We rent robots to small machine shops, and I want our own six-axis collaborative arm for loading lathes and mills: 4,000 a year. It needs 1300 mm reach and 12.5 kg payload, counting a two-finger gripper and a small camera at the wrist, which go out with every arm. The gripper should take parts up to 75 mm wide. Base and shoulder should do 120°/s and the other joints 180°/s. I'd like every joint to turn a full turn each way, and the tool to come back to the same spot within 0.1 mm. With gripper and camera it must stay under 40 kg, so two people can lift it onto a bench.

Our benches have four M8 bolts on a 170 mm circle, with two 8 mm locating pins on the same circle. The tool end is ISO 9409-1-50-4-M6. Our control cabinet already exists: it gives 48 V DC, an RS-485 pair and two separate stop lines, and we want about 350 W in normal work. The arm stands near coolant, so IP54. It works beside people under ISO 10218-1, so it has to measure pushes at the tool up to 80 N. If the power fails, it has to stop from any speed and hold its load.

Customers are hard on these. They crash them, run two shifts, and send them back dirty. Our technician should be able to change a joint or a circuit board at the customer's with hand tools and no soldering. Building the arm, without gripper and camera, should cost us no more than €7,000. How you make it and who supplies it is up to you.

**Design reasoning**

**What a stretched arm asks of each joint**

1. **Load case.** Gripper, camera and bracket take about 1.3 of the 12.5 kg, so I put 11.2 kg between the gripper's pads, 158 mm beyond the tool face, with the arm level and straight. The pads are then 612.7 + 571.55 + 116.55 + 158 = 1459 mm from the shoulder axis. The load alone gives 11.2 × 9.81 × 1.46 = 160 N m there, and 93 N m at the elbow. With the weight of arm, gripper and camera I estimate 304 and 145 N m, to be confirmed by weighing. Tilting wrist 1 can bring the pads 25 mm further out, which adds about 4 N m to both.

| Axis | Need, N m | Motor × 101 × 0.75 | Joint peak / continuous |
|---|---|---|---|
| Base | acceleration only | 348 | 330 / 216 |
| Shoulder | 304 | 348 | 330 / 216 |
| Elbow | 145 | 182 | 150 / 108 |
| Wrist 1 | 33, plus own weight | 61 | 56 / 49 |
| Wrist 2 | 30, plus own weight | 61 | 56 / 49 |
| Wrist 3 | 11, load 100 mm off axis | 61 | 56 / 49 |

The base lifts nothing, but its output bearing takes the whole overhang as a tilting moment. It therefore shares the shoulder's 142 mm crossed roller bearing. The supplier has to confirm gear and bearing ratings against these loads.

**Six joints from three sizes**

2. **Each joint is a closed module** with gear, motor, brake, encoders and drive board. Motors in the base with belts would lighten the arm, but a technician couldn't change one joint alone. Drives in the cabinet would send 18 motor wires through the base.

3. **Three sizes, one layout.** One size for all would be simplest to stock. But the large gear and motor weigh 4.7 kg and the small ones 0.9 kg, so large wrists add 11.4 kg at 1.18 m or more: 132 N m, which takes the shoulder to 436. A large elbow would use 15 of the shoulder's last 26 N m. So base and shoulder are large, the elbow medium and the wrists small. Sharing the layout serves the cost limit.

4. **Strain wave gears.** A planetary gear with 3 arcminutes of play moves the tool 1.1 mm at 1.3 m, against a limit of 0.1 mm. The circular spline is the output, so a 100 to 1 set gives 101 to 1. A 19-bit absolute encoder reads the output through the cable tube; one step is 0.016 mm at 1.3 m. A second encoder serves the motor.

5. **Motors wound for 48 V.** 120°/s is 2020 rpm and 180°/s is 3030 rpm. At 0.24 and 0.16 N m/A, the motors then make 41.5 V between leads, which leaves 6.5 V to drive current.

**Stopping when the power goes**

6. **A pin and a slipping star.** A spring pushes a 5 mm pin between the three arms of a steel star on the motor shaft. A rigid star would pass the whole blow to the gear, so this one sits between bronze washers under a disc spring. In the large joint 730 N × 0.2 × 2 faces × 19.5 mm × 101 slips at 575 N m, above the 304 it must hold. With the gear's own friction, the links can feel 575 / 0.75 = 770 N m. The others slip at about 260 and 100 N m. A friction brake strong enough to hold directly needs more length and current. The price is free travel: up to 120° / 101 = 1.2° a joint.

7. **Two stop lines reach every drive board.** Opening either one removes the supply from gate drivers and brake coil, whatever the controller does.

**Links and seams that a technician can open**

8. **Tubes of 108 and 85 mm with 3 mm walls**, extruded in 6061-T6, with turned ends welded in. A cast upper link with a 4 mm wall would weigh a third more per length. At the tube's bored end, where 2.5 mm remains, 304 N m / 21,400 mm³ gives 14 MPa, and a 770 N m stop 36. Welding softens T6, so the welds' fatigue has to be worked out. Faces and holes are cut after welding, so distortion doesn't tilt the joints.

9. **Clamped seams at the large and medium joints.** Two grooved steel half rings and two M5 screws pull each pair of rims together; flange bolts would need room outside or access from inside. Two 5 mm dowels, unevenly spaced, allow one position only. At peak torque each large one carries 330 / (2 × 0.05) = 3300 N, or 132 MPa on 5 × 5 mm of slot wall. An emergency stop at 770 N m would give 308, past the 200 or so where A356-T6 yields, so clamp friction must take over a third. That has to be worked out, with more dowels if it falls short, then tested. Wrists have no room for the clamp, so six radial M4 screws hold an 8 mm spigot.

**Wires through joints that turn twice round**

10. **Plain wires, no slip rings.** Supply, bus and stop lines pass 10 mm bores. In a large joint 360° spreads over 157 mm of loose, fine-stranded wire. Slip rings would cost more and wear. Both plugs pass the bore, so the harnesses between boards are finished on the bench.

11. **Camera and gripper cables run outside.** They are 6 and 5 mm thick, so together they don't fit the bore. Eight ties leave a loop for each axis.

**Feeling a push at the tool**

12. **A three-spoke sensor in 7075-T6** sits between wrist 3 and the tool flange. Motor current alone would hide a light push in gear friction. Each 9 mm spoke ends in a 2.3 mm leaf, so bending gathers near the hub, where the gauges lie. Three shoulder screws and a stop face, with 0.15 mm of play, limit bending in a crash.

**Making it, 4,000 arms a year**

- Joint housings (24,000 a year) and elbow bend: A356, gravity die cast round sand cores, T6, machined and powder coated. The motor cup inside crosses the side port, so a steel core couldn't come out; milling from solid would cost too much at this number.
- Foot: 6061-T6, forged as a cup, then machined. Its 190 mm flange carries the bench pattern.
- Output flanges: 7075-T6, turned. Bearing plates: 6061-T6, turned.
- Motor shafts, clamps and brake stars: 42CrMo4. The stars are blanked, edge milled and hardened.
- Cover plates and friction washers: blanked. Each shape repeats often enough to pay for a die.
- Lids: PC-ABS, moulded. Seam bands: NBR, moulded. Gaskets: die-cut foam.
- Camera bracket: 3 mm 5052-H32, laser-cut and bent.
- Bought: gears with output bearings, frameless motors, bearings, seals, solenoids, encoders, connectors, camera, a gripper with 85 mm stroke, and a 24 V converter and a PoE injector for the cabinet.

**Assembly and service**

1. Bond stator and rotor; fit shaft with brake stack, then bearing plate.
2. Fit gear, output flange and cable tube; then solenoid, board, encoders and cover plate. Tighten the encoder hub last, centred on the tube.
3. From the foot upward, pass each harness through, close the seam and stretch its band over it.
4. Plug the boards; fit grommets, gaskets and lids.
5. Mount bracket, camera and gripper, and tie their cables.

For a board, the technician removes lid, cover plate, standoffs and encoder rings, which set screws hold. For a joint, he unplugs its neighbours and opens its seams. The seams have no plugs, so wires must be drawn through.

**Check against the brief**

- Reach: met, 1300.8 mm from shoulder axis to tool face.
- Payload: missed at full stretch. The joints can hold it there by estimate, but not continuously (304 against 216 N m, and 145 against 108). With wrist 1 tilted, the elbow needs about 149 of its 150 N m, so nothing is left to lift with, and programs must keep a full load closer in. Shoulder and elbow need stronger motors and gears, sized for a full load at full stretch; whether the 5.4 kg left below 40 covers their extra weight must be checked. The gripper's 235 N also needs a friction of 110 / (2 × 235) = 0.23 at the pads, which oily parts may not give. Jaws shaped to each part, which hold it whichever way the wrist turns it, must replace the flat pads, so that none slips out and hits someone; the gripper's maker has to confirm that its fingers bear 11.2 kg.
- Speed: missed when the shoulder raises a full load at full stretch, which takes 304 × 2.09 / 0.75 = 850 W, against 48 × 12.8 = 614 from the cabinet. It needs a stronger supply, with base socket and wires to match, or may such lifts be slower? I ask the buyer. Whether 6.5 V drives enough current depends on the motors' resistance; to be worked out, then tested under load.
- Full turn each way: missed. The elbow has ±165°, as the forearm meets the upper arm. Over a bench top the shoulder can't turn fully either, since its axis is only 181 mm up. Wrist 3 turns fully with a bare flange, but from the pose drawn, camera and plug meet the wrist joints behind them after roughly 110° one way and 170° the other. A cure takes a new arm layout, a pedestal and another place for the camera, so I ask the buyer: is this travel enough?
- Return within 0.1 mm: to be tested.
- Mass: 34.6 kg by estimate as drawn, with gripper and camera; to be worked out again with the stronger joints and the friction brakes.
- Grip width: met with flat pads, 85 mm; the shaped jaws must leave 75 of them.
- Bench and tool face: met, with four M8 and two 8 mm pin holes on 170 mm, and four M6 threads on 50 mm in a 63 mm face.
- Cabinet connections: met for the arm itself. The gripper also needs 24 V and the camera PoE, which the brief doesn't list for the cabinet. So a 24 V converter and a PoE injector go out with every arm, to be wired to the cabinet's 48 V supply. The cabinet's controller still needs one data port for the gripper and one for the camera.
- 350 W and IP54: to be tested. First the lids' EPDM gaskets, which swell in oil, must become NBR, and the bare camera lens needs a sealed cover.
- Push of 80 N: 100 N along the tool gives the gauges an estimated 55 microstrain; to be tested. ISO 10218-1 needs an assessment of the whole arm, and ISO 10218-2 one of the cell.
- Power failure: missed, as the load sinks before it is held. The holding torque is met by calculation; stops from full speed are to be tested. The gripper's maker has to confirm that its worm keeps its grip without power. If shoulder, elbow and wrist 1 use all their free travel, the pads sink about 55 mm, plus the fall before the pins engage. That can trap a hand, so shoulder and elbow need friction brakes that hold directly, despite their length and current; free travel then leaves about 6 mm, from wrist 1, plus the fall before the brakes grip. Their torque, length and current have to be worked out together with the stronger joints.
- Service with hand tools, no soldering: met by layout; time to be tested. A refitted magnet ring needs its zero set again; how, has to be worked out.
- €7,000: not costed; quotes are needed before release. Shared joint layouts, castings, blanked plates and plain wires serve it.
- Two shifts and crashes: not shown. The life of gears, bearings and wires, and the gears' crash load, have to be worked out; wrist wires twist by 3300 of the 3440 degrees a metre they bear.
- Weak spot: near the ends of travel the outside cables bend to about 25 mm radius, where such cables want 60. Programs that work there all day will shorten their life, so ties and loops must be laid out anew.

**Still missing from the model that follows**

- Needed before release: shaped jaws, friction brakes, NBR gaskets, a lens cover, wider cable loops, and the stronger shoulder and elbow.
- Needed before delivery only: the 24 V converter, the PoE injector and the controller's data ports for gripper and camera.
- Open with the buyer: joint travel and lifting speed.

design.py (build123d, millimetres) builds the pieces and their assembly, and ends with product, the parts list, where each made piece names the folder of its shop programs. Its other words: bodies: what moves as one, the first standing still; joins: how the copies of a body hold; joints: a tree, each at 0 in the pose drawn; stops: copies that meet at the end of a range; loops: pins that close a linkage; couples: gears, screws, belts and cables; springs: their two ends; order: each copy with the way it comes from, and how far; show: about six seconds of the product at work; stands: false if it is held, hung or bolted down; mounted: what a wall, door or bench holds; yearly: how many are made in a year; spec: the ratings, loads, sizes and flows of such a product; drives: what moves each axis; tools: tool points with their payload; harnesses: wires and cables with their ends, holds and runs, cut to length. Part 1 of 4:

FILE: design.py
"""Six-axis collaborative arm, 1300 mm reach, 12.5 kg payload, with a two-finger gripper and a wrist camera."""
import math
from collections import defaultdict
from dataclasses import dataclass, replace
from functools import cache

from build123d import *


# ---------------------------------------------------------------- axes
SHOULDER_HEIGHT = 180.7
UPPER_ARM = 612.7
FOREARM = 571.55
UPPER_OFFSET = 176  # upper tube, beside the base axis
FOREARM_OFFSET = 39.3
WRIST_OFFSET = 174.15
WRIST_LENGTH = 119.85
TOOL_LENGTH = 116.55

FOOT_TURN = 117  # the base socket's bearing from +x
UPPER_LEAN = 17.8  # from plumb
FOREARM_LEAN = 45.2
WRIST_LEAN = 44.5
TOOL_SWING = 18  # out of the arm's plane
GRIP_GAP = 6  # mm between the pads

# ---------------------------------------------------------------- standard parts
PITCH = {2: 0.4, 2.5: 0.45, 3: 0.5, 4: 0.7, 5: 0.8, 6: 1, 8: 1.25}
CLEARANCE = {2: 2.4, 2.5: 2.7, 3: 3.4, 4: 4.5, 5: 5.5, 6: 6.6, 8: 8.5}
HEAD = {2: 3.8, 2.5: 4.5, 3: 5.5, 4: 7, 5: 8.5, 6: 10, 8: 13}  # ISO 4762
COUNTERBORE = {3: 6, 4: 7.4, 5: 9, 6: 11, 8: 14}
CIRCLIP = {18: (1.2, 17, 3.9, 2.4), 22: (1.2, 21, 4.2, 2.8), 28: (1.5, 26.6, 4.7, 3.2), 30: (1.5, 28.6, 5, 3.5), 35: (1.5, 33, 5.6, 3.9)}  # DIN 471: thickness, groove, lug, back
BEARING_WIDTH, BEARING_SECTION = 7, 6  # series 68
LEAD_IN, EDGE_BREAK = 0.5, 0.3
SNUG, SLIP, SEAM_SLIP = 0.01, 0.02, 0.04  # a spigot's play, on the radius
TIGHT = 0.006  # a ground bearing seat's interference, on the radius
BOND, BEARING_BOND = 0.025, 0.012  # glue lines
STOCK, CORE_PRINT, CAST_ROUND = 1.5, 12, 2  # on castings

# ---------------------------------------------------------------- common to all joints
CABLE_TUBE_R, CABLE_BORE_R, TUBE_SEAT_R, TUBE_SHOULDER, SHAFT_BORE_R, ENCODER_SEAT_R = 6.5, 5, 6, 1, 7, 9
TUBE_BOSS_R, TUBE_BOSS_H = 9, 4  # on a wrist's thin output flange, to lengthen the cable tube's bond
SEAL_WIDTH, SEAL_SECTION, HUB_LIP, HUB_WALL = 4, 5, 1.5, 3.5
SHAFT_TIP_R, TIP_SEAL_R, TIP_SEAL_W = 8, 11, 3  # the seal between motor shaft and output flange
PLATE_T, PLATE_PILOT, PLATE_HUB, PRELOAD_GAP = 5, 2, 10.5, 1.2
STAR_T, STAR_DROP, STAR_ARMS, STAR_ROOT_W, STAR_TIP_W, STAR_ROUND = 1.6, 7, 3, 7, 2.4, 15
FRICTION_T, FRICTION_W, FRICTION_PLAY, SPRING_CONE = 1, 4, 0.05, 0.3  # the cone that the disc spring keeps when fitted
SOLENOID_D, SOLENOID_H, SOLENOID_THREAD, SOLENOID_PITCH, BRAKE_PIN_D, BRAKE_STROKE = 13, 20, 8, 1, 5, 3
BOARD_T, BOARD_POST, COVER_POST, COVER_T, BOARD_HOLE_R = 1.6, 8, 18, 1.5, 12
DISC_R, DISC_TOP, RING_R, RING_LIFT, RING_H, SENSOR_AT = 17, 7.3, 14.5, 8, 6, (15, 120)
COLLAR_R, SET_SCREW, SET_SCREW_L, SET_SCREW_ANGLE, DISC_SCREW_Z, RING_SCREW_Z = 12, 2, 3, 168, 5.5, 1.7
TUBE_RACE_R, TUBE_RACE_W, ENCODER_HUB_R, ENCODER_HUB_T, ENCODER_HUB_H, ENCODER_BOLT_R, ENCODER_SCREWS = 9, 4, 15, 3.5, 6, 12.7, 3
READER_SIZE, READER_X, READER_SCREWS = (11, 18, 7), -20.5, 8
WIRE_HOLE_D, GROMMET_SLIT, COVER_ARM_W = 2 * CABLE_BORE_R, 0.2, 8
ANCHOR_T, ANCHOR_SPAN, ANCHOR_TIE, ANCHOR_SCREW, ANCHOR_THREAD, ANCHOR_Y = 1, 12, 6.5, 2.5, 5.8, -6  # the tie anchor on the bearing plate's flat
LEAD_SLOT_Y, LEAD_SLOT_W = 13, 11
ROW_SOCKETS = BUS_TUBE, BUS_PORT, POWER_PORT, POWER_TUBE, MOTOR = "J1", "J2", "J3", "J4", "J5"  # wires come through the side port or the cable tube
BRAKE, ENCODER, SOCKET_INSET = "J6", "J7", 6
SIGNAL_PINS, SAFE_RAIL = {"STOP_A": "orange", "BUS_A": "white", "BUS_B": "black", "STOP_B": "violet"}, "+12V_SAFE"  # from pin 1; the rail behind the stop switches
SUPPLY_PINS, FUSED_PINS = ("GND", "GND", "+48V", "+48V"), ("GND", "+48V_FUSED")  # from pin 1; the second is the elbow's outlet
RATIO, GEAR_EFFICIENCY = 101, 0.75

# seams
CLAMP_W, CLAMP_GAP, CLAMP_SCREW, CLAMP_LUG, CLAMP_SCREW_INSET = 10.4, 2, 5, 5, 5.2
RIM_INSET, RIM_H, RIM_TIP, RIM_FLANK, NECK, NECK_ROUND, SPIGOT = 10.8, 3.5, 2, 15, 5.5, 1, 3
DOWEL_D, DOWEL_L, DOWEL_ANGLES, DOWEL_SLOT_L, DOWEL_PLAY = 5, 10, (30, 150), 6, 0.04
KEY_D, KEY_L, KEY_DEPTH, KEY_BACK, KEYWAY_DEPTH = 4, 10, 6, 3.5, 6  # the pin that clocks a wrist's seam
BAND_T, BAND_SUNK, BAND_STRETCH, CLAMP_BAND_W, WRIST_BAND_W, WRIST_BAND_SEAT = 1.5, 1.3, 0.02, 13, 9.5, 8.3
WRIST_SPIGOT, WRIST_SCREWS, WRIST_SCREW, WRIST_SCREW_BACK, WRIST_SCREW_SEAT = 8, 6, 4, 4.3, 39.4
WEAR_RING_T, WEAR_RING_W, WRIST_GAP = 1, 2, 0.5
WEAR_BEAD, WEAR_LIP = 0.4, 0.8
PLUG_SCREW, PLUG_SCREW_Z, PLUG_FACE_D, PLUG_SINK = 3, 23.5, 7, 0.2  # in the back of the large housings

# lids
GASKET_T, GASKET_SQUEEZE, LID_WALL, LID_DRAFT, BEAD_H, BEAD_OUT, LID_CROWN = 2.5, 0.8, 2.2, 2, 3, 1, 1
LID_POCKET_D, LID_FLOOR = 6.6, 2
PANEL_W, PANEL_TOP, PANEL_OUT = 40, 32, 0.6  # raised on the tall side of a wrist's lid


@dataclass(frozen=True)
class Size:
    """A joint module. Its origin is where its axis (z, toward the lid) meets that of its side port (x)."""
    name: str
    r: float  # housing
    out: float  # output face, below the origin
    port: float  # port face
    rim: float  # the lid's slanted rim, at the axis
    slant: float
    top: float  # the lid's crown
    blend: float
    lid_round: float
    posts: int  # lid screws
    post_r: float
    top_post: float
    clamped: bool
    wall: float
    neck_wall: float  # behind a seam
    spigot_r: float
    flange_t: float
    frame: int  # strain wave gear
    gear_r: float
    gear_bolt_r: float
    gear_screws: int
    brim_r: float
    spline_r: float
    spline_bolt_r: float
    spline_t: float
    bearing_t: float
    brim_t: float
    screw: int
    gear_screw_l: int
    output_screw_l: int
    web: float
    motor_r: float
    stack: float
    end_turns: float
    rotor_r: float
    rotor_d: float  # seats on the motor shaft
    journal_d: int
    cam_d: int
    brake_d: int
    brake_sheet: float  # the disc spring, which lets the brake slip above the peak torque, and below what the gear bears for a moment
    brake_free: float  # its free height
    pin_r: float
    pin_angle: float
    plate: float  # the bearing plate's underside
    plate_screws: int
    plate_screw: int
    cover_r: float
    bundle_d: float  # supply, bus and stop wires
    socket_row: tuple  # y of the sockets along the board's flat edge
    brake_socket: tuple
    encoder_socket: tuple
    motor_nm: float
    nm_per_amp: float  # rms; it makes 41.5 V between its leads at top speed
    rated_nm: float
    peak_nm: float
    speed: float

    face = property(lambda j: -j.out)
    end = property(lambda j: j.face + (NECK if j.clamped else WRIST_GAP))
    port_r = property(lambda j: j.r - 0.5)
    seat_r = property(lambda j: j.r - BAND_SUNK)
    tip_r = property(lambda j: j.seat_r - RIM_INSET)
    spline = property(lambda j: j.face + j.flange_t)
    bearing = property(lambda j: j.spline + j.spline_t + 0.5)
    brim = property(lambda j: j.bearing + j.bearing_t)
    gear_seat = property(lambda j: j.brim + j.brim_t)
    flex_r = property(lambda j: j.frame * 2.54 / 2)
    floor = property(lambda j: j.gear_seat + j.web)
    front = property(lambda j: j.floor - BEARING_WIDTH)
    seal = property(lambda j: j.front - HUB_LIP - SEAL_WIDTH)
    journal_r = property(lambda j: j.journal_d / 2)
    race_r = property(lambda j: j.journal_r + BEARING_SECTION)
    cam = property(lambda j: j.spline + 4.5)
    cam_top = property(lambda j: j.bearing + 5)
    cam_flat = property(lambda j: j.cam_d / 2 - 0.8)
    stator = property(lambda j: j.floor + 1 + j.end_turns)
    barrel_r = property(lambda j: j.motor_r + j.wall)
    star = property(lambda j: j.plate - STAR_DROP)
    brake_fitted = property(lambda j: j.brake_sheet + SPRING_CONE)
    brake_clip = property(lambda j: j.star + STAR_T + FRICTION_T + j.brake_fitted)
    brake_flat = property(lambda j: CIRCLIP[j.brake_d][1] / 2)
    rear = property(lambda j: j.plate + 1)
    plate_bolt_r = property(lambda j: j.motor_r + j.plate_screw + 1)
    plate_r = property(lambda j: j.post_r + 3.6)
    edge_x = property(lambda j: max(j.barrel_r, round(j.post_r * math.cos(math.pi / j.posts) + 4.5)))
    board = property(lambda j: j.plate + PLATE_T + BOARD_POST)
    board_top = property(lambda j: j.board + BOARD_T)
    cover = property(lambda j: j.board_top + COVER_POST)
    ring = property(lambda j: j.board_top + RING_LIFT)
    tube_top = property(lambda j: j.cover - ENCODER_HUB_H + TUBE_RACE_W + EDGE_BREAK)
    lid_seat = property(lambda j: j.cover + COVER_T + j.top_post)
    spigot = property(lambda j: SPIGOT if j.clamped else WRIST_SPIGOT)
    nose = property(lambda j: j.face - j.spigot)
    wire_mouth = property(lambda j: j.nose - (0 if j.clamped else TUBE_BOSS_H))
    output_seat = property(lambda j: (j.face if j.clamped else j.nose) + j.screw + 0.3)
    lead_z = property(lambda j: j.stator + j.stack + j.end_turns / 3)
    amps = property(lambda j: round(j.rated_nm / (RATIO * GEAR_EFFICIENCY * j.nm_per_amp), 1))
    sockets = property(lambda j: {ref: (j.edge_x - SOCKET_INSET, y) for ref, y in zip(ROW_SOCKETS, j.socket_row)})


LARGE = Size("Large", r=75, out=88, port=88, rim=57, slant=16, top=92, blend=11, lid_round=9, posts=6, post_r=65, top_post=17, clamped=True,
             wall=4, neck_wall=9, spigot_r=44, flange_t=12, frame=32, gear_r=71, gear_bolt_r=66, gear_screws=12, brim_r=54, spline_r=55, spline_bolt_r=50, spline_t=14,
             bearing_t=23.5, brim_t=3.5, screw=5, gear_screw_l=35, output_screw_l=30, web=5, motor_r=50, stack=35, end_turns=7.5, rotor_r=31,
             rotor_d=40, journal_d=30, cam_d=28, brake_d=35, brake_sheet=0.8, brake_free=1.8, pin_r=31, pin_angle=240, plate=32, plate_screws=4, plate_screw=4, cover_r=30,
             bundle_d=3.6, socket_row=(-22, -15, -7.8, 0.8, 14.5), brake_socket=(-14, -48), encoder_socket=(-31, 29), motor_nm=4.6, nm_per_amp=0.24, rated_nm=216, peak_nm=330, speed=120)
MEDIUM = Size("Medium", r=58.5, out=68, port=70, rim=45, slant=17, top=74, blend=8, lid_round=9, posts=4, post_r=50, top_post=7, clamped=True,
              wall=3.5, neck_wall=8, spigot_r=31, flange_t=10, frame=25, gear_r=55, gear_bolt_r=51, gear_screws=12, brim_r=41.5, spline_r=42.5, spline_bolt_r=37.5, spline_t=10,
              bearing_t=18.5, brim_t=3.5, screw=4, gear_screw_l=30, output_screw_l=25, web=4.5, motor_r=42.5, stack=23, end_turns=5.5, rotor_r=27,
              rotor_d=34, journal_d=25, cam_d=22, brake_d=30, brake_sheet=0.6, brake_free=1.55, pin_r=28, pin_angle=270, plate=24, plate_screws=3, plate_screw=4, cover_r=26,
              bundle_d=3.2, socket_row=(-22, -15, -7.8, 1.2, 16), brake_socket=(-18, -37), encoder_socket=(-35, 18), motor_nm=2.4, nm_per_amp=0.16, rated_nm=108, peak_nm=150, speed=180)
SMALL = Size("Small", r=45, out=62, port=WRIST_LENGTH - 62, rim=29, slant=22, top=55, blend=8, lid_round=7, posts=3, post_r=37, top_post=7, clamped=False,
             wall=3.5, neck_wall=3.5, spigot_r=37, flange_t=0, frame=17, gear_r=40, gear_bolt_r=37, gear_screws=12, brim_r=33, spline_r=30, spline_bolt_r=27, spline_t=7.5,
             bearing_t=17.5, brim_t=3, screw=3, gear_screw_l=25, output_screw_l=20, web=4, motor_r=30, stack=16, end_turns=4.5, rotor_r=19,
             rotor_d=27, journal_d=20, cam_d=18, brake_d=22, brake_sheet=0.5, brake_free=1.2, pin_r=25, pin_angle=240, plate=5, plate_screws=4, plate_screw=3, cover_r=22,
             bundle_d=2.8, socket_row=(-19.5, -13, -5, 4.2, 15.5), brake_socket=(-2, -34), encoder_socket=(-27, 20), motor_nm=0.8, nm_per_amp=0.16, rated_nm=49, peak_nm=56, speed=180)
SMALL_LONG = replace(SMALL, port=WRIST_OFFSET - FOREARM_OFFSET - SMALL.out)  # wrist 2 has a longer port
OUTPUT_SCREWS = 12

# ---------------------------------------------------------------- foot and links
FOOT_R, FOOT_SKIRT, FOOT_BOLT_R, FOOT_BOLTS, FOOT_BOLT, FOOT_PIN_D, FOOT_PIN_DEPTH = 95, 20, 85, 4, 8, 8, 9
FOOT_H = SHOULDER_HEIGHT - LARGE.out
RECESS_FLOOR, RECESS_R, RECESS_SPREAD, BOLT_SEAT = 21, 9, 48, 13
FOOT_ROOM_R, FOOT_CEILING, FOOT_COVER_R, FOOT_COVER_T, FOOT_COVER_SEAT, FOOT_COVER_BOLT_R, FOOT_COVER_SCREWS = 66, 81, 77, 1.5, 5, 71.5, 6
SOCKET_Z, SOCKET_X, SOCKET_THREAD, SOCKET_PITCH, SOCKET_FACE_D, EARTH_AT = 34, 86, 20, 1.5, 28, (35, 36)
FOOT_THREAD, FOOT_ANCHOR_X, SOCKET_POLES = 7.5, 48, 9
UPPER_R, FOREARM_R = 54, 42.5
TUBE_WALL, TUBE_PLUG, PLUG_PLAY = 3, 8, 0.05
SEAT_WALL, SEAT_DEPTH = 2.5, 9  # the tubes' ends are bored, since an extruded bore strays by up to 0.35 a side
SHOULDER_FLARE, ELBOW_RIM, FOREARM_FLARE, WRIST_ADAPTER = (9.5, 30, 38, 16), (8.5, 13, 17, 8), (9, 22, 29, 12), (4, 9, 13, 12)  # collar, cone and end, from the seam, and the blend's radius
BEND_R, BEND_REACH, BEND_WALL = 60, 75, 3.5
BEND_RISE = UPPER_OFFSET - FOREARM_OFFSET - MEDIUM.out
UPPER_TUBE_L = UPPER_ARM - LARGE.port - MEDIUM.port - SHOULDER_FLARE[2] - ELBOW_RIM[2]
FOREARM_TUBE_L = FOREARM - BEND_REACH - SMALL.port - FOREARM_FLARE[2] - WRIST_ADAPTER[2]

# ---------------------------------------------------------------- tool unit, z outward from wrist 3's output face
TOOL_FACE = TOOL_LENGTH - SMALL.out
TOOL_BODY_L, TOOL_CHAMFER, TOOL_SOCKET_Z, TOOL_SOCKET_X, TOOL_SOCKET_FLAT = 46, 2, 17, 43.5, 12
TOOL_SOCKET_D, TOOL_SOCKET_L, CAP_WALL, CAP_DEPTH = 8, 5, 0.8, 3.5
TOOL_PILOT_R, TOOL_PILOT_H, TOOL_RECESS_R, TOOL_RECESS_H, TOOL_BOLT_R, TOOL_BOLTS, TOOL_BOLT, TOOL_PIN_D = 31.5, 6.5, 15.75, 6.2, 25, 4, 6, 6  # ISO 9409-1-50-4-M6
TOOL_ROOM_R, LEDGE_R, LEDGE_Z, SENSOR_Z, SENSOR_T, SENSOR_R, SENSOR_RING_R, SENSOR_HUB_R = 35.5, 27.5, 24, 30, 7, 42, 34, 17
SPOKES, SPOKE_W, SPOKE_ROUND, SENSOR_BOLT_R, SENSOR_SCREWS, HUB_BOLT_R, HUB_SCREWS = 3, 9, 3, 38.2, 6, 12, 6
LEAF_X, LEAF_T, LEAF_SLOT_L, LEAF_SLOT_W, LEAF_RELIEF_R = 30.5, 2.3, 29, 3, 35.5  # the leaf across each spoke's outer end
GAUGE_SIZE, GAUGE_GROOVE_R, GAUGE_GROOVE_W, GAUGE_GROOVE_H = (5, 4, 0.4), 23, 10, 3  # and the groove in the flange that clears them
FLANGE_BACK, TOOL_BOARD_BOLT_R, TOOL_TIE_X, TOOL_TIE_SPAN, TOOL_TIE_HOLE_D = 41, 31.3, 9.5, 6, 3
BOARD_PAD_W, BOARD_PAD_H, BOARD_PAD_ROUND, TOOL_BOARD_SCREWS = 5, 0.5, 4.2, 4  # the pads on the ledge that carry the tool board
STOP_D, STOP_L, STOP_SCREW, STOP_SCREW_L, STOP_HEAD_D, STOP_HEAD_H = 4, 6, 3, 7, 7, 3  # shoulder screws
STOP_R, STOP_LUG_W, STOP_FACE_R, STOP_PLAY = 30.5, 10, 35.1, 0.15  # the flange meets its stops after this play, whichever way it is forced
SENSOR_THREAD, HUB_THREAD, TOOL_THREAD, TOOL_PIN_DEPTH, STOP_THREAD, HUB_DOWEL_R, GAUGE_R = 6, 8.1, 9, 7, 8, 12.5, 21.3
TOOL_SUPPLY_AT, TOOL_IO_AT, GAUGE_SOCKET_R, GAUGE_SOCKET_ANGLES = (26, 0), (-9.5, 24.5), 17, (90, 180, 270)  # sockets on the tool board
TOOL_PINS = {"AI2": "white", "AI3": "brown", "DI1": "green", "DI0": "yellow", "+24V": "grey", "DO1": "pink", "DO0": "blue", "GND": "red"}  # M8 socket, from pin 1

# ---------------------------------------------------------------- camera and gripper, z outward from the tool face
BRACKET_T, BRACKET_W, BRACKET_RISE, BRACKET_SHELF, BRACKET_BEND, BRACKET_CORNER = 3, 74, 84, 72, 4, 8
BRACKET_HOLE_R = TOOL_RECESS_R + 0.15
CAMERA_SIDE, CAMERA_L, CAMERA_FOOT, CAMERA_FRONT, CAMERA_BEVEL, CAMERA_CAP = 29, 58, 6, -6, 2, 7
LENS_D, LENS_L, LENS_MOUNT_L, LENS_RING_T, LENS_THREAD, LENS_THREAD_L, LENS_PITCH = 28, 24, 8, 2, 25.4, 5, 0.794  # C mount
CAMERA_SCREWS, CAMERA_THREAD = [(y, z) for y in (-5, 5) for z in (-32, -58)], 9
COUPLING_T, GRIPPER_R, PALM_DRUM, PALM_TOP, PALM_W, PALM_BOLT_AT = 11, 37.5, 37, 73, 26, (54, 15)
PALM_SHOULDER, PALM_BLEND, PALM_EDGE, PALM_CROWN_W = 5, 8, 2, 30
PALM_COVER, SEAM_W = (36, 5, 29), 0.6  # a cover's width, lower and upper edge
KNUCKLE_PIVOT, LINK_PIVOT, KNUCKLE_ELBOW, FINGER_LINK, GRIP_STROKE = (30.6, 54.9), (12.7, 61.4), (56.4, 73.4), 57, 85
KNUCKLE_W, OUTER_FINGER_W, LINK_W, EYE_D, PIVOT_D = 11, 22, 35, 12, 5
PAD_L, PAD_W, PAD_T, PAD_INSET = 36, 19, 1.5, 7.8
WORM_R, WORM_SPAN, PIVOT_PLAY, SIDE_PLAY = 6, (40, 68), 0.06, 0.1
WRAP, HEEL_R, HEEL_ANGLE = 22, 11.5, 26  # an outer finger's swing in an enclosing grip, and the heel that ends it
SPRING_WIRE, SPRING_R, SPRING_TURNS, SPRING_PITCH, SPRING_LEG = 0.9, 4, 5.25, 1, 3.5  # it keeps the pads parallel
LINK_ANGLE = math.degrees(math.acos((GRIP_GAP / 2 + PAD_INSET - LINK_PIVOT[0]) / FINGER_LINK))
LINK_OPEN = math.degrees(math.acos((GRIP_STROKE / 2 + PAD_INSET - LINK_PIVOT[0]) / FINGER_LINK))
CAMERA_CABLE_D, GRIPPER_CABLE_D, OUTLET_OUT, OUTLET_L, OUTLET_TILT = 6, 5, 6, 7, 30
TIE_W, TIE_T, TIE_EYE_D, TIE_NECK, TIE_HEAD = 3.6, 1.3, 10.5, 3, (5, 6, 5)


# ================================================================ features
BOTTOM = (Align.CENTER, Align.CENTER, Align.MIN)
ALONG_X, FLIP = Rot(0, 90, 0), Rot(0, 180, 0)  # lay z along x, and turn it over


def polar(r, angle):
    return r * math.cos(math.radians(angle)), r * math.sin(math.radians(angle))


def angles(count):
    """Evenly spaced, half a step to each side of +x."""
    return [(k + 0.5) * 360 / count for k in range(count)]


def circle_of(r, count):
    return [polar(r, a) for a in angles(count)]


def shifted(contour, z, way=1):
    return [(r, z + way * h) for r, h in contour]


def to_axis(contour):
    return [(0, contour[0][1]), *contour, (0, contour[-1][1])]


def ring_section(r0, r1, z0, z1):
    return [(r0, z0), (r1, z0), (r1, z1), (r0, z1)]


def revolved(section, rounds=()):
    """A section of (radius, z) turned about z; rounds are (corner, radius)."""
    with BuildPart() as body:
        with BuildSketch(Plane.XZ) as sketch:
            Polygon(*section, align=None)
            for corner, radius in rounds:
                fillet(sketch.vertices().sort_by_distance(corner)[0], radius)
        revolve(axis=Axis.Z)
    return body.part


def rods(points, d, z0, z1):
    with BuildPart() as body:
        with Locations(*[(x, y, min(z0, z1)) for x, y in points]):
            Cylinder(d / 2, abs(z1 - z0), align=BOTTOM)
    return body.part


def blind_hole(d, z, depth, drill, beyond):
    """From z; a negative depth goes down. Its drill runs on beyond it, and ends in a 140 degree point."""
    core, way = drill / 2, math.copysign(1, depth)
    bottom = z + depth + way * beyond
    return revolved([(0, z), (d / 2, z), (d / 2, z + depth), (core, z + depth), (core, bottom), (0, bottom + way * core * math.tan(math.radians(20)))])


def reamed(d, z, depth):
    return blind_hole(d, z, depth, round(d - 0.2, 1), 0.6)


def tapped(d, z, depth):
    return blind_hole(d, z, depth, d - PITCH[d], 2 * PITCH[d])


def radial(angle, r, z):
    """A place on a cylinder about z, with its own z pointing outward."""
    return Rot(0, 0, angle) * Pos(r, 0, z) * ALONG_X


def rim_plane(j, lift=0):
    return Plane(Pos(0, 0, j.rim) * Rot(0, -j.slant, 0)).offset(lift)


# ================================================================ seams: contours as (radius, depth behind the mating face)
def flank(j, r):
    return RIM_TIP + (j.tip_r - r) * math.tan(math.radians(RIM_FLANK))


def clamp_rim(j):
    neck_r = j.tip_r - RIM_H
    return [(j.tip_r, 0), (j.tip_r, RIM_TIP), (neck_r, flank(j, neck_r)), (neck_r, NECK)]


def neck_rounds(j, z=0, way=1):
    """The arm's bending moment passes these two corners."""
    return [(corner, NECK_ROUND) for corner in shifted(clamp_rim(j)[2:], z, way)] if j.clamped else []


def seam_outside(j, r):
    """From the mating face over the band's seat, out to r."""
    if j.clamped:
        return [*clamp_rim(j), (j.seat_r, NECK), (j.seat_r, CLAMP_BAND_W / 2), (r, CLAMP_BAND_W / 2)]
    return [(j.seat_r, 0), (j.seat_r, WRIST_BAND_SEAT), (r, WRIST_BAND_SEAT)]


def seam_socket(j, depth):
    return [(j.spigot_r + LEAD_IN, 0), (j.spigot_r, LEAD_IN), (j.spigot_r, depth)]


def seam_spigot(j):
    r = j.spigot_r - SEAM_SLIP
    return [(r - LEAD_IN, -j.spigot), (r, LEAD_IN - j.spigot), (r, 0)]


def dowel_points(j):
    """Unevenly spaced, so that a seam goes together one way only."""
    return [polar(j.spline_bolt_r, a) for a in DOWEL_ANGLES]


def dowel_slots(j):
    """Radial: the spigot alone centres the seam."""
    with BuildSketch() as slots:
        with Locations(*[Rot(0, 0, a) * Pos(j.spline_bolt_r, 0) for a in DOWEL_ANGLES]):
            SlotOverall(DOWEL_SLOT_L, DOWEL_D + DOWEL_PLAY)
    return slots.sketch


def key_place(j):
    return radial(90, j.spigot_r, -KEY_BACK)


def seam_keyway(j, depth=KEYWAY_DEPTH):
    """The dowels' slots, or the notch for a wrist's key."""
    with BuildPart() as keyway:
        if j.clamped:
            extrude(dowel_slots(j), amount=depth)
        else:
            Box(KEY_D + DOWEL_PLAY, j.r, depth, align=(Align.CENTER, Align.MIN, Align.MIN))
    return keyway.part


def socket_depth(j):
    return NECK + j.wall + 1 if j.clamped else WRIST_SPIGOT + 1


def seam_cuts(j):
    """What is turned and drilled off a cast female seam that faces -z."""
    outside = seam_outside(j, j.r + 3)
    cuts = [revolved([(0, -2 * STOCK), (j.r + 3, -2 * STOCK), *outside[::-1], *seam_socket(j, socket_depth(j)), (0, socket_depth(j))], neck_rounds(j)),
            seam_keyway(j)]
    if j.clamped:
        return cuts
    small, large = CLEARANCE[WRIST_SCREW] / 2, COUNTERBORE[WRIST_SCREW] / 2
    hole = revolved(to_axis([(small, -4), (small, 0), (large, 0), (large, 7)]))
    return cuts + [radial(a + 30, WRIST_SCREW_SEAT, WRIST_SCREW_BACK) * hole for a in angles(WRIST_SCREWS)]


WRIST_THREAD = 9


def spigot_holes(j):
    """Dowel holes, or the key's hole and radial threads, of a male seam that faces -z."""
    if j.clamped:
        return [Pos(p) * reamed(DOWEL_D - 0.02, 0, DOWEL_L / 2 + 1) for p in dowel_points(j)]
    threads = [radial(a + 30, j.spigot_r, -WRIST_SCREW_BACK) * tapped(WRIST_SCREW, 0, -WRIST_THREAD) for a in angles(WRIST_SCREWS)]
    return [key_place(j) * reamed(KEY_D - 0.02, 0, -KEY_DEPTH), *threads]


# ================================================================ joint housing
def gear_thread(j):
    return j.gear_screw_l - j.bearing_t - j.brim_t + 2 * PITCH[j.screw]


def plate_thread(j):
    return 7 + 2 * PITCH[j.plate_screw]


def wear_seat(j):
    """A ramp and a lip, behind which the wear ring's bead snaps in."""
    r, root = j.seat_r - WEAR_RING_T, j.seat_r - WEAR_RING_T - WEAR_BEAD
    return shifted([(root, 0), (r, WEAR_BEAD), (r, WEAR_LIP), (root, WEAR_LIP), (root, WEAR_RING_W), (j.r + 3, WEAR_RING_W)], j.end)


def gear_bore(j):
    return [(j.gear_r + 0.3, j.end), (j.gear_r, j.end + 0.3), (j.gear_r, j.gear_seat), (j.brim_r - 1, j.gear_seat)]


def seal_bore(j):
    r = j.journal_r + SEAL_SECTION
    return [(j.race_r + HUB_WALL + 1, j.seal), (r + 0.3, j.seal), (r, j.seal + 0.8), (r, j.front - HUB_LIP), (j.race_r - HUB_LIP, j.front - HUB_LIP)]


def motor_bore(j):
    r = j.motor_r + BOND
    return [(j.r - j.wall - 0.5, j.plate), (r + LEAD_IN, j.plate), (r, j.plate - LEAD_IN), (r, j.stator), (r - 3, j.stator)]


def front_bore(j):
    """The front bearing is bonded in, since it takes the wave generator's thrust both ways."""
    r, lip = j.race_r + BEARING_BOND, j.race_r - HUB_LIP
    return [(r + LEAD_IN, j.floor), (r, j.floor - 0.6), (r, j.front), (lip, j.front), (lip, j.front - HUB_LIP - 1)]


@cache
def housing_skin(j):
    """Barrel and port, blended, with stock on the three ends."""
    reach = 2 * j.r
    with BuildPart() as skin:
        Cylinder(j.r, 2 * reach, rotation=(0, 0, 180))
        Cylinder(j.port_r, reach, rotation=(0, 90, 0), align=BOTTOM)
        fillet(skin.edges().filter_by(GeomType.BSPLINE), j.blend)
        split(bisect_by=rim_plane(j, STOCK), keep=Keep.BOTTOM)
        split(bisect_by=Plane.XY.offset(j.end - STOCK))
        split(bisect_by=Plane.YZ.offset(j.port + STOCK), keep=Keep.BOTTOM)
        if j.clamped:
            add(ALONG_X * revolved(ring_section(j.tip_r + STOCK, reach, j.port - NECK + STOCK, reach)), mode=Mode.SUBTRACT)
    return skin.part


@cache
def housing_room(j):
    """The cored inside: gear chamber, web with bearing hub, motor barrel on ribs, and the cable way into the port."""
    hub_r, cored_r, rib_top = j.race_r + HUB_WALL, j.race_r - HUB_LIP - STOCK, j.gear_seat + gear_thread(j) + 5
    port_back, port_d = j.port - j.neck_wall - (NECK if j.clamped else WRIST_BAND_SEAT), 2 * (j.spigot_r - STOCK)
    with BuildPart() as room:
        Cylinder(j.port_r - j.wall, port_back, rotation=(0, 90, 0), align=BOTTOM)
        fillet(room.edges().sort_by(Axis.X)[-1], CAST_ROUND)
        add(ALONG_X * rods([(0, 0)], port_d, port_back, j.port))
        with BuildSketch(Plane.XY.offset(rib_top)):  # the gear chamber's wall crosses the port
            Circle(j.r)
            Rectangle(4 * j.r, j.r * (0.8 if j.clamped else 1.8))
        extrude(amount=-j.r, mode=Mode.SUBTRACT)
        add(ALONG_X * rods([(0, 0)], port_d, min(j.r + 1, j.port - socket_depth(j) - 1), j.port + CORE_PRINT))
        add(Rot(0, 0, 180) * revolved(ring_section(0, j.r - j.wall, j.floor, j.top + CORE_PRINT), [((j.r - j.wall, j.floor), CAST_ROUND)]))
        add(revolved([(j.motor_r - 5, j.floor - 1), (j.barrel_r + 3, j.floor - 1), (j.barrel_r + 3, j.floor), (j.barrel_r, j.floor), (j.barrel_r, j.plate + STOCK),
                      (j.motor_r - 2, j.plate + STOCK), (j.motor_r - 2, j.floor), (j.motor_r - 5, j.floor)], [((r, j.floor), CAST_ROUND) for r in (j.barrel_r, j.motor_r - 2)]), mode=Mode.SUBTRACT)
        with BuildSketch(Plane.XY.offset(j.floor)):  # ribs, which take the gear's screws
            with PolarLocations((j.motor_r + j.r) / 2, j.gear_screws, angles(j.gear_screws)[0]):
                Rectangle(j.r - j.motor_r - 2, 2 * j.screw)
        extrude(amount=rib_top - j.floor, mode=Mode.SUBTRACT)
        add(rods(circle_of(j.plate_bolt_r, j.plate_screws), 2 * j.plate_screw + 0.5, j.floor, j.plate + STOCK), mode=Mode.SUBTRACT)
        with BuildSketch(Plane.XY.offset(j.stator + j.stack - 1)):  # slot for the motor's leads
            with Locations((j.motor_r, LEAD_SLOT_Y)):
                Rectangle(j.motor_r, LEAD_SLOT_W)
            Circle(j.barrel_r + 1, mode=Mode.INTERSECT)
        extrude(amount=j.r / 2)
        add(Rot(0, 0, 45) * revolved(to_axis([(j.gear_r - STOCK, j.end - CORE_PRINT), (j.gear_r - STOCK, j.gear_seat - STOCK), (j.brim_r, j.gear_seat - STOCK),
                              (j.brim_r, j.gear_seat + 0.6), (hub_r, j.gear_seat + 0.6), (hub_r, j.seal - STOCK), (cored_r, j.seal - STOCK), (cored_r, j.floor + 1)]),
                     [(corner, CAST_ROUND) for corner in ((hub_r, j.gear_seat + 0.6), (j.brim_r, j.gear_seat + 0.6), (j.gear_r - STOCK, j.gear_seat - STOCK))]))
    return room.part


def plug_place(j):
    """The screw that shuts the hole for the leak test."""
    return radial(180, j.r - PLUG_SINK, PLUG_SCREW_Z)


def housing(j):
    with BuildPart() as hollow:
        add(housing_room(j))
        add(revolved([(j.brim_r - 1, j.end - 3), (j.r + 3, j.end - 3), *wear_seat(j)[::-1], *gear_bore(j)]))
        add(revolved(to_axis([(seal_bore(j)[0][0], j.end), *seal_bore(j)])))
        add(revolved(to_axis([(motor_bore(j)[0][0], j.top), *motor_bore(j)])))
        add(revolved(to_axis(front_bore(j))))
        add([Pos(p) * tapped(j.screw, j.gear_seat, gear_thread(j)) for p in circle_of(j.gear_bolt_r, j.gear_screws)])
        add([Pos(p) * tapped(j.plate_screw, j.plate, -plate_thread(j)) for p in circle_of(j.plate_bolt_r, j.plate_screws)])
        add([port_of(j) * cut for cut in seam_cuts(j)])
        if j is LARGE:
            add(plug_place(j) * revolved(to_axis([(PLUG_SCREW / 2, -j.wall - 1), (PLUG_SCREW / 2, 0), (PLUG_FACE_D / 2, 0), (PLUG_FACE_D / 2, 1)])))
    with BuildPart() as part:
        add(housing_skin(j))
        split(bisect_by=rim_plane(j), keep=Keep.BOTTOM)
        add(hollow.part, mode=Mode.SUBTRACT)
    return part.part


def port_of(j):
    """The port's mating face, with z pointing into the housing."""
    return Pos(j.port, 0, 0) * Rot(0, -90, 0)


# ================================================================ lid and gasket
def lid_form(j, wall):
    """The lid's outside (wall 0) or its inside, running on below the rim: a drafted, crowned cup with a notch at each screw."""
    low = j.rim - j.r * math.tan(math.radians(j.slant)) - 4
    r = j.r + 0.3 - wall
    corner = (r - (j.top - low) * math.tan(math.radians(LID_DRAFT)), j.top - LID_CROWN - wall)
    with BuildPart() as form:
        with BuildSketch(Plane.XZ) as section:
            with BuildLine():
                Polyline((0, j.top - wall), (0, low), (r, low), corner)
                TangentArc((0, j.top - wall), corner, tangent=(1, 0))
            make_face()
            fillet(section.vertices().sort_by_distance(corner)[0], j.lid_round - wall)
        revolve(axis=Axis.Z)
        with BuildSketch(Plane.XY.offset(j.lid_seat + (0 if wall else LID_FLOOR))):
            with PolarLocations(j.post_r + 10, j.posts, angles(j.posts)[0]):
                SlotCenterToCenter(20, LID_POCKET_D + 1.6 * wall)
        extrude(amount=12, taper=-LID_DRAFT, mode=Mode.SUBTRACT)
    return form.part


def rim_outline(j, r):
    """A cylinder of radius r, where the slanted rim cuts it."""
    return r / math.cos(math.radians(j.slant)), r


def lid_plane(j):
    return Plane(Pos(0, 0, (GASKET_T - GASKET_SQUEEZE) / math.cos(math.radians(j.slant))) * rim_plane(j).location)


def lid_panel(j):
    with BuildPart() as panel:
        add(lid_form(j, -PANEL_OUT))
        with BuildSketch(Plane.YZ):
            Trapezoid(PANEL_W, PANEL_TOP, 90 - LID_DRAFT / 2, align=(Align.CENTER, Align.MIN))
        extrude(amount=-2 * j.r, mode=Mode.INTERSECT)
    return panel.part


def lid_outside(j):
    with BuildPart() as part:
        add(lid_form(j, 0))
        if not j.clamped:
            add(lid_panel(j))
        split(bisect_by=lid_plane(j))
        with BuildSketch(lid_plane(j)):  # bead round the rim
            Ellipse(*rim_outline(j, j.r + BEAD_OUT))
        with BuildSketch(Plane(Pos(0, 0, BEAD_H) * lid_plane(j).location)):
            Ellipse(*rim_outline(j, j.r + BEAD_OUT - 0.1))
        loft()
    return part.part


def lid(j):
    with BuildPart() as part:
        add(lid_outside(j))
        add(lid_form(j, LID_WALL), mode=Mode.SUBTRACT)
        add(rods(circle_of(j.post_r, j.posts), CLEARANCE[3], j.lid_seat - 1, j.top), mode=Mode.SUBTRACT)
    return part.part


def gasket(j):
    with BuildPart() as part:
        with BuildSketch():
            Ellipse(*rim_outline(j, j.r + 0.3))
            Ellipse(*rim_outline(j, j.r - j.wall + 0.3), mode=Mode.SUBTRACT)
        extrude(amount=GASKET_T)
    return part.part


# ================================================================ seam pieces
def band_width(j):
    return CLAMP_BAND_W if j.clamped else WRIST_BAND_W


def band(j):
    """Rubber, stretched over its seat; the bore is drawn as moulded."""
    return revolved(ring_section(round(j.seat_r * (1 - BAND_STRETCH), 1), j.seat_r + BAND_T, 0, band_width(j)))


def wear_ring_section(j):
    """The bead keeps it on its seat when it is warm."""
    bore, outer = j.seat_r - WEAR_RING_T - SLIP, j.seat_r - 0.05
    return [(bore, 0), (bore, WEAR_LIP), (bore - WEAR_BEAD, WEAR_LIP), (bore - WEAR_BEAD, WEAR_RING_W), (outer, WEAR_RING_W), (outer, 0)]


def clamp_groove(j):
    bore, root = j.tip_r - RIM_H + NECK_ROUND, j.tip_r + 0.4
    half = [(bore, CLAMP_W / 2), (bore, flank(j, bore)), (root, flank(j, root))]
    return half + shifted(half[::-1], 0, -1)


CLAMP_THREAD, CLAMP_SLOT = 11.5, 8


def clamp_screw_place(j, side=1):
    return Pos(side * (j.seat_r - CLAMP_SCREW_INSET), 0, 0) * Rot(-90, 0, 0)


def clamp(j):
    """Half a grooved ring: one end counterbored, the other tapped."""
    with BuildPart() as part:
        add(revolved([*clamp_groove(j), (j.seat_r, -CLAMP_W / 2), (j.seat_r, CLAMP_W / 2)]))
        split(bisect_by=Plane.ZX.offset(CLAMP_GAP / 2))
        small, large = CLEARANCE[CLAMP_SCREW] / 2, COUNTERBORE[CLAMP_SCREW] / 2
        add(clamp_screw_place(j) * revolved(to_axis([(small, 0), (small, CLAMP_LUG), (large, CLAMP_LUG), (large, j.r)])), mode=Mode.SUBTRACT)
        with Locations((j.seat_r - CLAMP_SCREW_INSET, CLAMP_LUG, 0)):  # the counterbore is opened outward
            Box(CLAMP_W, j.r, CLAMP_SLOT, align=(Align.MIN, Align.MIN, Align.CENTER), mode=Mode.SUBTRACT)
        add(clamp_screw_place(j, -1) * tapped(CLAMP_SCREW, CLAMP_GAP / 2, CLAMP_THREAD), mode=Mode.SUBTRACT)
    return part.part


# ================================================================ made pieces inside a joint
def flange_outside(j):
    lip_r, lip = j.tip_r if j.clamped else j.gear_r - 0.5, j.spline + 2
    between = [*clamp_rim(j), (lip_r, NECK)] if j.clamped else [(lip_r, 0)]
    boss = [] if j.clamped else [(TUBE_BOSS_R - LEAD_IN, j.wire_mouth), (TUBE_BOSS_R, j.wire_mouth + LEAD_IN), (TUBE_BOSS_R, j.nose)]
    return [*boss, *shifted(seam_spigot(j) + between, j.face), (lip_r, lip)]


def flange_inside(j):
    pilot, seat, seal, shoulder = j.spline_r, CABLE_TUBE_R + BOND, j.spline - TIP_SEAL_W, j.wire_mouth + TUBE_SHOULDER
    return [(pilot + 0.4, j.spline + 2), (pilot, j.spline + 1.6), (pilot, j.spline), (TIP_SEAL_R + 0.2, j.spline), (TIP_SEAL_R, j.spline - LEAD_IN), (TIP_SEAL_R, seal),
            (seat + EDGE_BREAK, seal), (seat, seal - EDGE_BREAK), (seat, shoulder), (CABLE_BORE_R, shoulder), (CABLE_BORE_R, j.wire_mouth + 0.8), (CABLE_BORE_R + 0.8, j.wire_mouth)]


def output_flange(j):
    points = circle_of(j.spline_bolt_r, OUTPUT_SCREWS)
    with BuildPart() as part:
        add(revolved(flange_outside(j) + flange_inside(j), neck_rounds(j, j.face)))
        add(rods(points, CLEARANCE[j.screw], j.nose, j.spline), mode=Mode.SUBTRACT)
        add(rods(points, COUNTERBORE[j.screw], j.nose, j.output_seat), mode=Mode.SUBTRACT)
        add([Pos(0, 0, j.face) * hole for hole in spigot_holes(j)], mode=Mode.SUBTRACT)
    return part.part


def cable_tube_outside(j):
    """Bearing and magnet ring share one turned seat."""
    seat, c = TUBE_SEAT_R - SNUG, EDGE_BREAK
    return [(seat - c, j.tube_top), (seat, j.tube_top - c), (seat, j.ring), (CABLE_TUBE_R, j.ring), (CABLE_TUBE_R, j.wire_mouth + TUBE_SHOULDER)]


def cable_tube(j):
    """Turns with the output: it guards the wires and carries the absolute encoder's ring. Its glue sets in a jig that holds it true to the flange's pilot.
    The encoder hub centres itself on its top, and is screwed tight last, so that the tube isn't bent as it turns."""
    outside, c = cable_tube_outside(j), EDGE_BREAK
    low, high = outside[-1][1], j.tube_top
    return revolved([*outside, (CABLE_BORE_R + c, low), (CABLE_BORE_R, low + c), (CABLE_BORE_R, high - c), (CABLE_BORE_R + c, high)])


def circlip_groove(d, r, z0, z1):
    return [(r, z0), (CIRCLIP[d][1] / 2, z0), (CIRCLIP[d][1] / 2, z1), (r, z1)]


def shaft_outside(j):
    """From the seal's track and the wave generator's seat over journal, rotor and brake to the encoder's seat."""
    cam, journal, rotor, brake, disc = j.cam_d / 2 - 0.01, j.journal_r + TIGHT, j.rotor_d / 2 - BOND, j.brake_d / 2 - SLIP, ENCODER_SEAT_R - SNUG
    tip, start, end, collar, c = j.spline - TIP_SEAL_W + 0.5, j.spline + 0.7, j.board_top + DISC_TOP, j.rotor_d / 2 + 1, 0.3
    clip, shoulder, hub = j.brake_clip, j.star - FRICTION_T, j.plate + PLATE_HUB + 1
    return [(SHAFT_TIP_R - c, tip), (SHAFT_TIP_R, tip + LEAD_IN), (SHAFT_TIP_R, start),
            (cam - c, start), (cam, start + c), *circlip_groove(j.cam_d, cam, j.cam - CIRCLIP[j.cam_d][0] - 0.1, j.cam), (cam, j.cam_top),
            (journal - c, j.cam_top), (journal, j.cam_top + 1), (journal, j.floor), (journal + 1.5, j.floor), (journal + 1.5, j.stator - 2),
            (collar, j.stator - 2), (collar, j.stator), (rotor, j.stator), (rotor, shoulder - c), (rotor - c, shoulder), (brake, shoulder),
            *circlip_groove(j.brake_d, brake, clip - 0.1, clip + CIRCLIP[j.brake_d][0]), (brake, j.rear - c), (min(brake - c, journal + 1.5), j.rear),
            (journal, j.rear), (journal, hub - c), (journal - c, hub), (disc, hub), (disc, end - c), (disc - c, end)]


def motor_shaft(j):
    outside = shaft_outside(j)
    with BuildPart() as part:
        add(revolved([*outside, (SHAFT_BORE_R, outside[-1][1]), (SHAFT_BORE_R, outside[0][1])]))
        with Locations((j.cam_flat, 0, j.cam_top)):  # the flat that drives the wave generator
            Box(5, j.cam_d, j.r, align=(Align.MIN, Align.CENTER, Align.MAX), mode=Mode.SUBTRACT)
        with Locations((0, 0, j.star - FRICTION_T)), PolarLocations(j.brake_flat, 2):  # the flats that drive the friction washers
            Box(5, j.brake_d, j.r, align=(Align.MIN, Align.CENTER, Align.MIN), mode=Mode.SUBTRACT)
    return part.part


def plate_outside(j):
    pilot, hub = j.motor_r - SLIP, j.race_r + 2.2
    return shifted([(pilot - 0.4, -PLATE_PILOT), (pilot, 0.4 - PLATE_PILOT), (pilot, 0), (j.plate_r, 0), (j.plate_r, PLATE_T), (hub, PLATE_T), (hub, PLATE_HUB)], j.plate)

def plate_inside(j):
    recess, back = j.pin_r + SOLENOID_THREAD / 2 + 0.1, 1 + BEARING_WIDTH + PRELOAD_GAP
    return shifted([(recess, -PLATE_PILOT), (recess, 0), (j.race_r + LEAD_IN, 0), (j.race_r, LEAD_IN), (j.race_r, back), (j.race_r - 3, back), (j.race_r - 3, PLATE_HUB)], j.plate)


def anchor_points():
    return [(0, side * ANCHOR_SPAN / 2) for side in (-1, 1)]


def anchor_holes(place):
    return [place * Pos(p) * tapped(ANCHOR_SCREW, 0, -ANCHOR_THREAD) for p in anchor_points()]


def anchor_place(j):
    """On the bearing plate's flat, with its x toward the board."""
    return Location(Plane((j.edge_x, ANCHOR_Y, j.plate + PLATE_T / 2), x_dir=(0, 0, 1), z_dir=(1, 0, 0)))


def make_tie_anchor():
    """The wires are tied to its tongue, so that a joint's twist and pull end here and not at the plugs."""
    with BuildPart() as part:
        with BuildSketch() as plate:
            Rectangle(PLATE_T, ANCHOR_SPAN + 6)
            Rectangle(ANCHOR_TIE + 2, 4, align=(Align.MIN, Align.CENTER))
            with Locations((ANCHOR_TIE + 2.6, 0)):
                Rectangle(2, 6.5)
            fillet(plate.vertices(), 0.5)
            with Locations(*anchor_points()):
                Circle(CLEARANCE[ANCHOR_SCREW] / 2, mode=Mode.SUBTRACT)
        extrude(amount=ANCHOR_T)
    return part.part


def bearing_plate(j):
    low, high = j.plate - PLATE_PILOT, j.plate + PLATE_T
    with BuildPart() as part:
        add(revolved(plate_outside(j) + plate_inside(j)[::-1]))
        split(bisect_by=Plane.YZ.offset(j.edge_x), keep=Keep.BOTTOM)  # the wires pass here
        add(rods(circle_of(j.plate_bolt_r, j.plate_screws), CLEARANCE[j.plate_screw], low, high), mode=Mode.SUBTRACT)
        add(rods(circle_of(j.post_r, j.posts), 3, low, high), mode=Mode.SUBTRACT)
        add(rods([polar(j.pin_r, j.pin_angle)], SOLENOID_THREAD, low, high), mode=Mode.SUBTRACT)
        add(anchor_holes(anchor_place(j)), mode=Mode.SUBTRACT)
    return part.part


def brake_star(j):
    """Light and springy, since the pin stops it dead. At top speed the blow is 1.3 kN at most, and puts 800, 1040 and 860 MPa, by size,
    on the milled root of an arm; the steel yields at 1450 and breaks at 1750."""
    ring_r, tip_r = j.brake_d / 2 + FRICTION_W, j.pin_r + 1.5
    with BuildPart() as part:
        with BuildSketch() as star:
            Circle(ring_r)
            with PolarLocations(0, STAR_ARMS):
                Polygon((ring_r - 2, -STAR_ROOT_W / 2), (tip_r, -STAR_TIP_W / 2), (tip_r, STAR_TIP_W / 2), (ring_r - 2, STAR_ROOT_W / 2), align=None)
            fillet(star.vertices().sort_by_distance((0, 0))[:2 * STAR_ARMS], STAR_ROUND)
            fillet(star.vertices().sort_by_distance((0, 0))[-2 * STAR_ARMS:], 1)
            Circle(j.brake_d / 2 + 0.1, mode=Mode.SUBTRACT)
        extrude(amount=STAR_T)
    return part.part


def friction_washer(j):
    """Keyed by two flats, so that the clutch slips only on the star's faces."""
    with BuildPart() as part:
        Cylinder(j.brake_d / 2 + FRICTION_W, FRICTION_T, align=BOTTOM)
        with BuildSketch():
            Circle(j.brake_d / 2 + FRICTION_PLAY)
            Rectangle(2 * (j.brake_flat + FRICTION_PLAY), 2 * j.brake_d, mode=Mode.INTERSECT)
        extrude(amount=FRICTION_T, mode=Mode.SUBTRACT)
    return part.part


def encoder_hub_outside():
    return [(TUBE_RACE_R + 1.5, -ENCODER_HUB_H), (TUBE_RACE_R + 1.5, -ENCODER_HUB_T), (ENCODER_HUB_R, -ENCODER_HUB_T), (ENCODER_HUB_R, 0)]


def encoder_hub_inside():
    seat, floor = TUBE_RACE_R - TIGHT, TUBE_RACE_W - ENCODER_HUB_H
    return [(seat + EDGE_BREAK, -ENCODER_HUB_H), (seat, EDGE_BREAK - ENCODER_HUB_H), (seat, floor), (TUBE_RACE_R - 0.7, floor), (TUBE_RACE_R - 0.7, 0)]


def make_encoder_hub():
    """Hangs under the cover plate, z = 0. It holds the cable tube's bearing, and the read head butts on its rim, which sets the gap to the ring."""
    with BuildPart() as part:
        add(revolved(encoder_hub_outside() + encoder_hub_inside()[::-1]))
        add(rods(circle_of(ENCODER_BOLT_R, ENCODER_SCREWS), 2, -ENCODER_HUB_T, 0), mode=Mode.SUBTRACT)
    return part.part


def reader_points():
    return [(READER_X + 3, side * READER_SCREWS / 2) for side in (-1, 1)]


def cover_plate(j):
    """Keeps the wires off the encoders, and holds their grommet and the encoder hub."""
    with BuildPart() as part:
        with BuildSketch() as plate:
            Circle(j.cover_r)
            with PolarLocations(j.post_r / 2, j.posts, angles(j.posts)[0]):
                SlotCenterToCenter(j.post_r, COVER_ARM_W)
            fillet([v for v in plate.vertices() if abs(math.hypot(v.X, v.Y) - j.cover_r) < 0.01 and abs(v.Y) > 0.01], 4)
            Circle(WIRE_HOLE_D / 2, mode=Mode.SUBTRACT)
            with Locations(*circle_of(j.post_r, j.posts)):
                Circle(1.6, mode=Mode.SUBTRACT)
            with Locations(*reader_points(), *circle_of(ENCODER_BOLT_R, ENCODER_SCREWS)):
                Circle(CLEARANCE[2] / 2, mode=Mode.SUBTRACT)
        extrude(amount=COVER_T)
    return part.part


def drive_board(j):
    with BuildPart() as part:
        with BuildSketch():
            Circle(j.plate_r + 0.2)
            split(bisect_by=Plane.YZ.offset(j.edge_x), keep=Keep.BOTTOM)
            Circle(BOARD_HOLE_R, mode=Mode.SUBTRACT)
            with Locations(polar(j.pin_r, j.pin_angle)):
                Circle(SOLENOID_D / 2 + 0.5, mode=Mode.SUBTRACT)
            with Locations(*circle_of(j.post_r, j.posts)):
                Circle(1.6, mode=Mode.SUBTRACT)
        extrude(amount=BOARD_T)
    return part.part


# ================================================================ bought units inside a joint
SEAL_CORD, SEAL_GROOVE_W, SEAL_GROOVE_H = 1, 1.4, 0.8


def o_ring(r, cord=SEAL_CORD):
    with BuildPart() as part:
        Torus(r, cord / 2)
    return part.part


def spline_ring_r(j):
    return round(j.flex_r + 2)


def brim_ring_r(j):
    return min(j.brim_r + 1.5, j.gear_bolt_r - j.screw)


def circular_spline(j):
    r, half = spline_ring_r(j), SEAL_GROOVE_W / 2
    with BuildPart() as part:
        add(revolved(ring_section(j.flex_r + 0.3, j.spline_r - SLIP, j.spline, j.spline + j.spline_t)))
        add(revolved(ring_section(r - half, r + half, j.spline, j.spline + SEAL_GROOVE_H)), mode=Mode.SUBTRACT)
        add(rods(circle_of(j.spline_bolt_r, OUTPUT_SCREWS), CLEARANCE[j.screw], j.spline, j.bearing), mode=Mode.SUBTRACT)
    return part.part


def raceway(j, play):
    r, middle = j.spline_r - 0.5 + play, j.bearing + j.bearing_t / 2
    return [(r, middle - 2), (r + 2, middle), (r, middle + 2)]


def output_inner_ring(j):
    low, high, bore = j.spline + j.spline_t, j.brim - 0.5, j.flex_r + 1.2
    with BuildPart() as part:
        add(revolved([(bore, low), (j.spline_r - 0.5, low), *raceway(j, 0), (j.spline_r - 0.5, high), (bore, high)]))
        add(rods(circle_of(j.spline_bolt_r, OUTPUT_SCREWS), j.screw, low, j.output_seat + j.output_screw_l + 2), mode=Mode.SUBTRACT)
    return part.part


def output_outer_ring(j):
    bore = j.spline_r - 0.45
    with BuildPart() as part:
        add(revolved([(j.gear_r - SLIP, j.bearing), (bore, j.bearing), *raceway(j, 0.05), (bore, j.brim), (j.gear_r - SLIP, j.brim)]))
        add(rods(circle_of(j.gear_bolt_r, j.gear_screws), CLEARANCE[j.screw], j.bearing, j.brim), mode=Mode.SUBTRACT)
    return part.part


def flexspline(j):
    """The hat: toothed band, thin sleeve, diaphragm and brim."""
    bore, teeth, outer = j.flex_r - 0.9, j.spline + j.spline_t, j.gear_r - SLIP
    r, half = brim_ring_r(j), SEAL_GROOVE_W / 2
    with BuildPart() as part:
        add(revolved([(bore, j.spline + 0.7), (j.flex_r + 0.2, j.spline + 0.7), (j.flex_r + 0.2, teeth), (bore + 0.6, teeth + 1), (bore + 0.6, j.gear_seat - 1.1),
                      (j.brim_r, j.gear_seat - 1.1), (j.brim_r, j.brim), (outer, j.brim), (outer, j.gear_seat), (j.brim_r, j.gear_seat),
                      (j.brim_r, j.gear_seat - 0.5), (bore, j.gear_seat - 0.5)]))
        add(revolved(ring_section(r - half, r + half, j.gear_seat - SEAL_GROOVE_H, j.gear_seat)), mode=Mode.SUBTRACT)
        add(rods(circle_of(j.gear_bolt_r, j.gear_screws), CLEARANCE[j.screw], j.brim, j.gear_seat), mode=Mode.SUBTRACT)
    return part.part


def wave_generator(j):
    r, low, high, hub = j.flex_r - 1, j.spline + 0.7, j.spline + j.spline_t, j.cam_d / 2 + 6
    with BuildPart() as part:
        add(revolved(to_axis([(hub, j.cam), (hub, low), (r, low), (r, high), (hub - 2, high), (hub - 2, j.cam_top)])))
        add([revolved(ring_section(0.78 * r, 0.94 * r, z - 1, z + 1)) for z in (low, high)], mode=Mode.SUBTRACT)
        with BuildSketch(Plane.XY.offset(j.cam)):
            Circle(j.cam_d / 2)
            split(bisect_by=Plane.YZ.offset(j.cam_flat + 0.01), keep=Keep.BOTTOM)
        extrude(amount=j.cam_top - j.cam, mode=Mode.SUBTRACT)
    return part.part


def stator(j):
    return revolved(ring_section(j.rotor_r + 0.5, j.motor_r, j.stator, j.stator + j.stack))


def end_winding(j):
    """The potted end turns, on either face of the stack."""
    inner, outer = j.rotor_r + 1.5, j.motor_r - 3
    return revolved(ring_section(inner, outer, 0, j.end_turns), [((inner, j.end_turns), 1.5), ((outer, j.end_turns), 1)])


def rotor(j):
    return revolved(ring_section(j.rotor_d / 2, j.rotor_r, j.stator, j.stator + j.stack))


def bearing_ring(seat_r, parting_r, width=BEARING_WIDTH, ball_r=1.8):
    middle, corners = width / 2, [(seat_r, width), (seat_r, 0)]
    track = [(parting_r, 0), (parting_r, middle - ball_r), (parting_r + ball_r, middle), (parting_r, middle + ball_r), (parting_r, width)]
    return revolved(track + corners, [(corner, 0.3) for corner in corners])


def bearing_inner(j):
    return bearing_ring(j.journal_r, j.journal_r + 2)


def bearing_outer(j):
    return bearing_ring(j.race_r, j.journal_r + 2.05)


def tube_bearing_inner():
    return bearing_ring(TUBE_SEAT_R, TUBE_SEAT_R + 1, TUBE_RACE_W, 0.8)


def tube_bearing_outer():
    return bearing_ring(TUBE_RACE_R, TUBE_SEAT_R + 1.05, TUBE_RACE_W, 0.8)


def lip_seal(r, bore_r, width):
    """Its open side, at z = 0, faces the grease."""
    outer, lip, wall = bore_r + 0.04, (bore_r - r) / 5, 0.3 * width
    return revolved([(outer, 0), (outer, width), (r + lip, width), (r - 0.02, 1.4), (r - 0.02, 0.9), (r + 1.4 * lip, 0.6), (r + 2 * lip, width - wall), (outer - wall, width - wall), (outer - wall, 0)])


def shaft_seal(j):
    return lip_seal(j.journal_r, j.journal_r + SEAL_SECTION, SEAL_WIDTH)
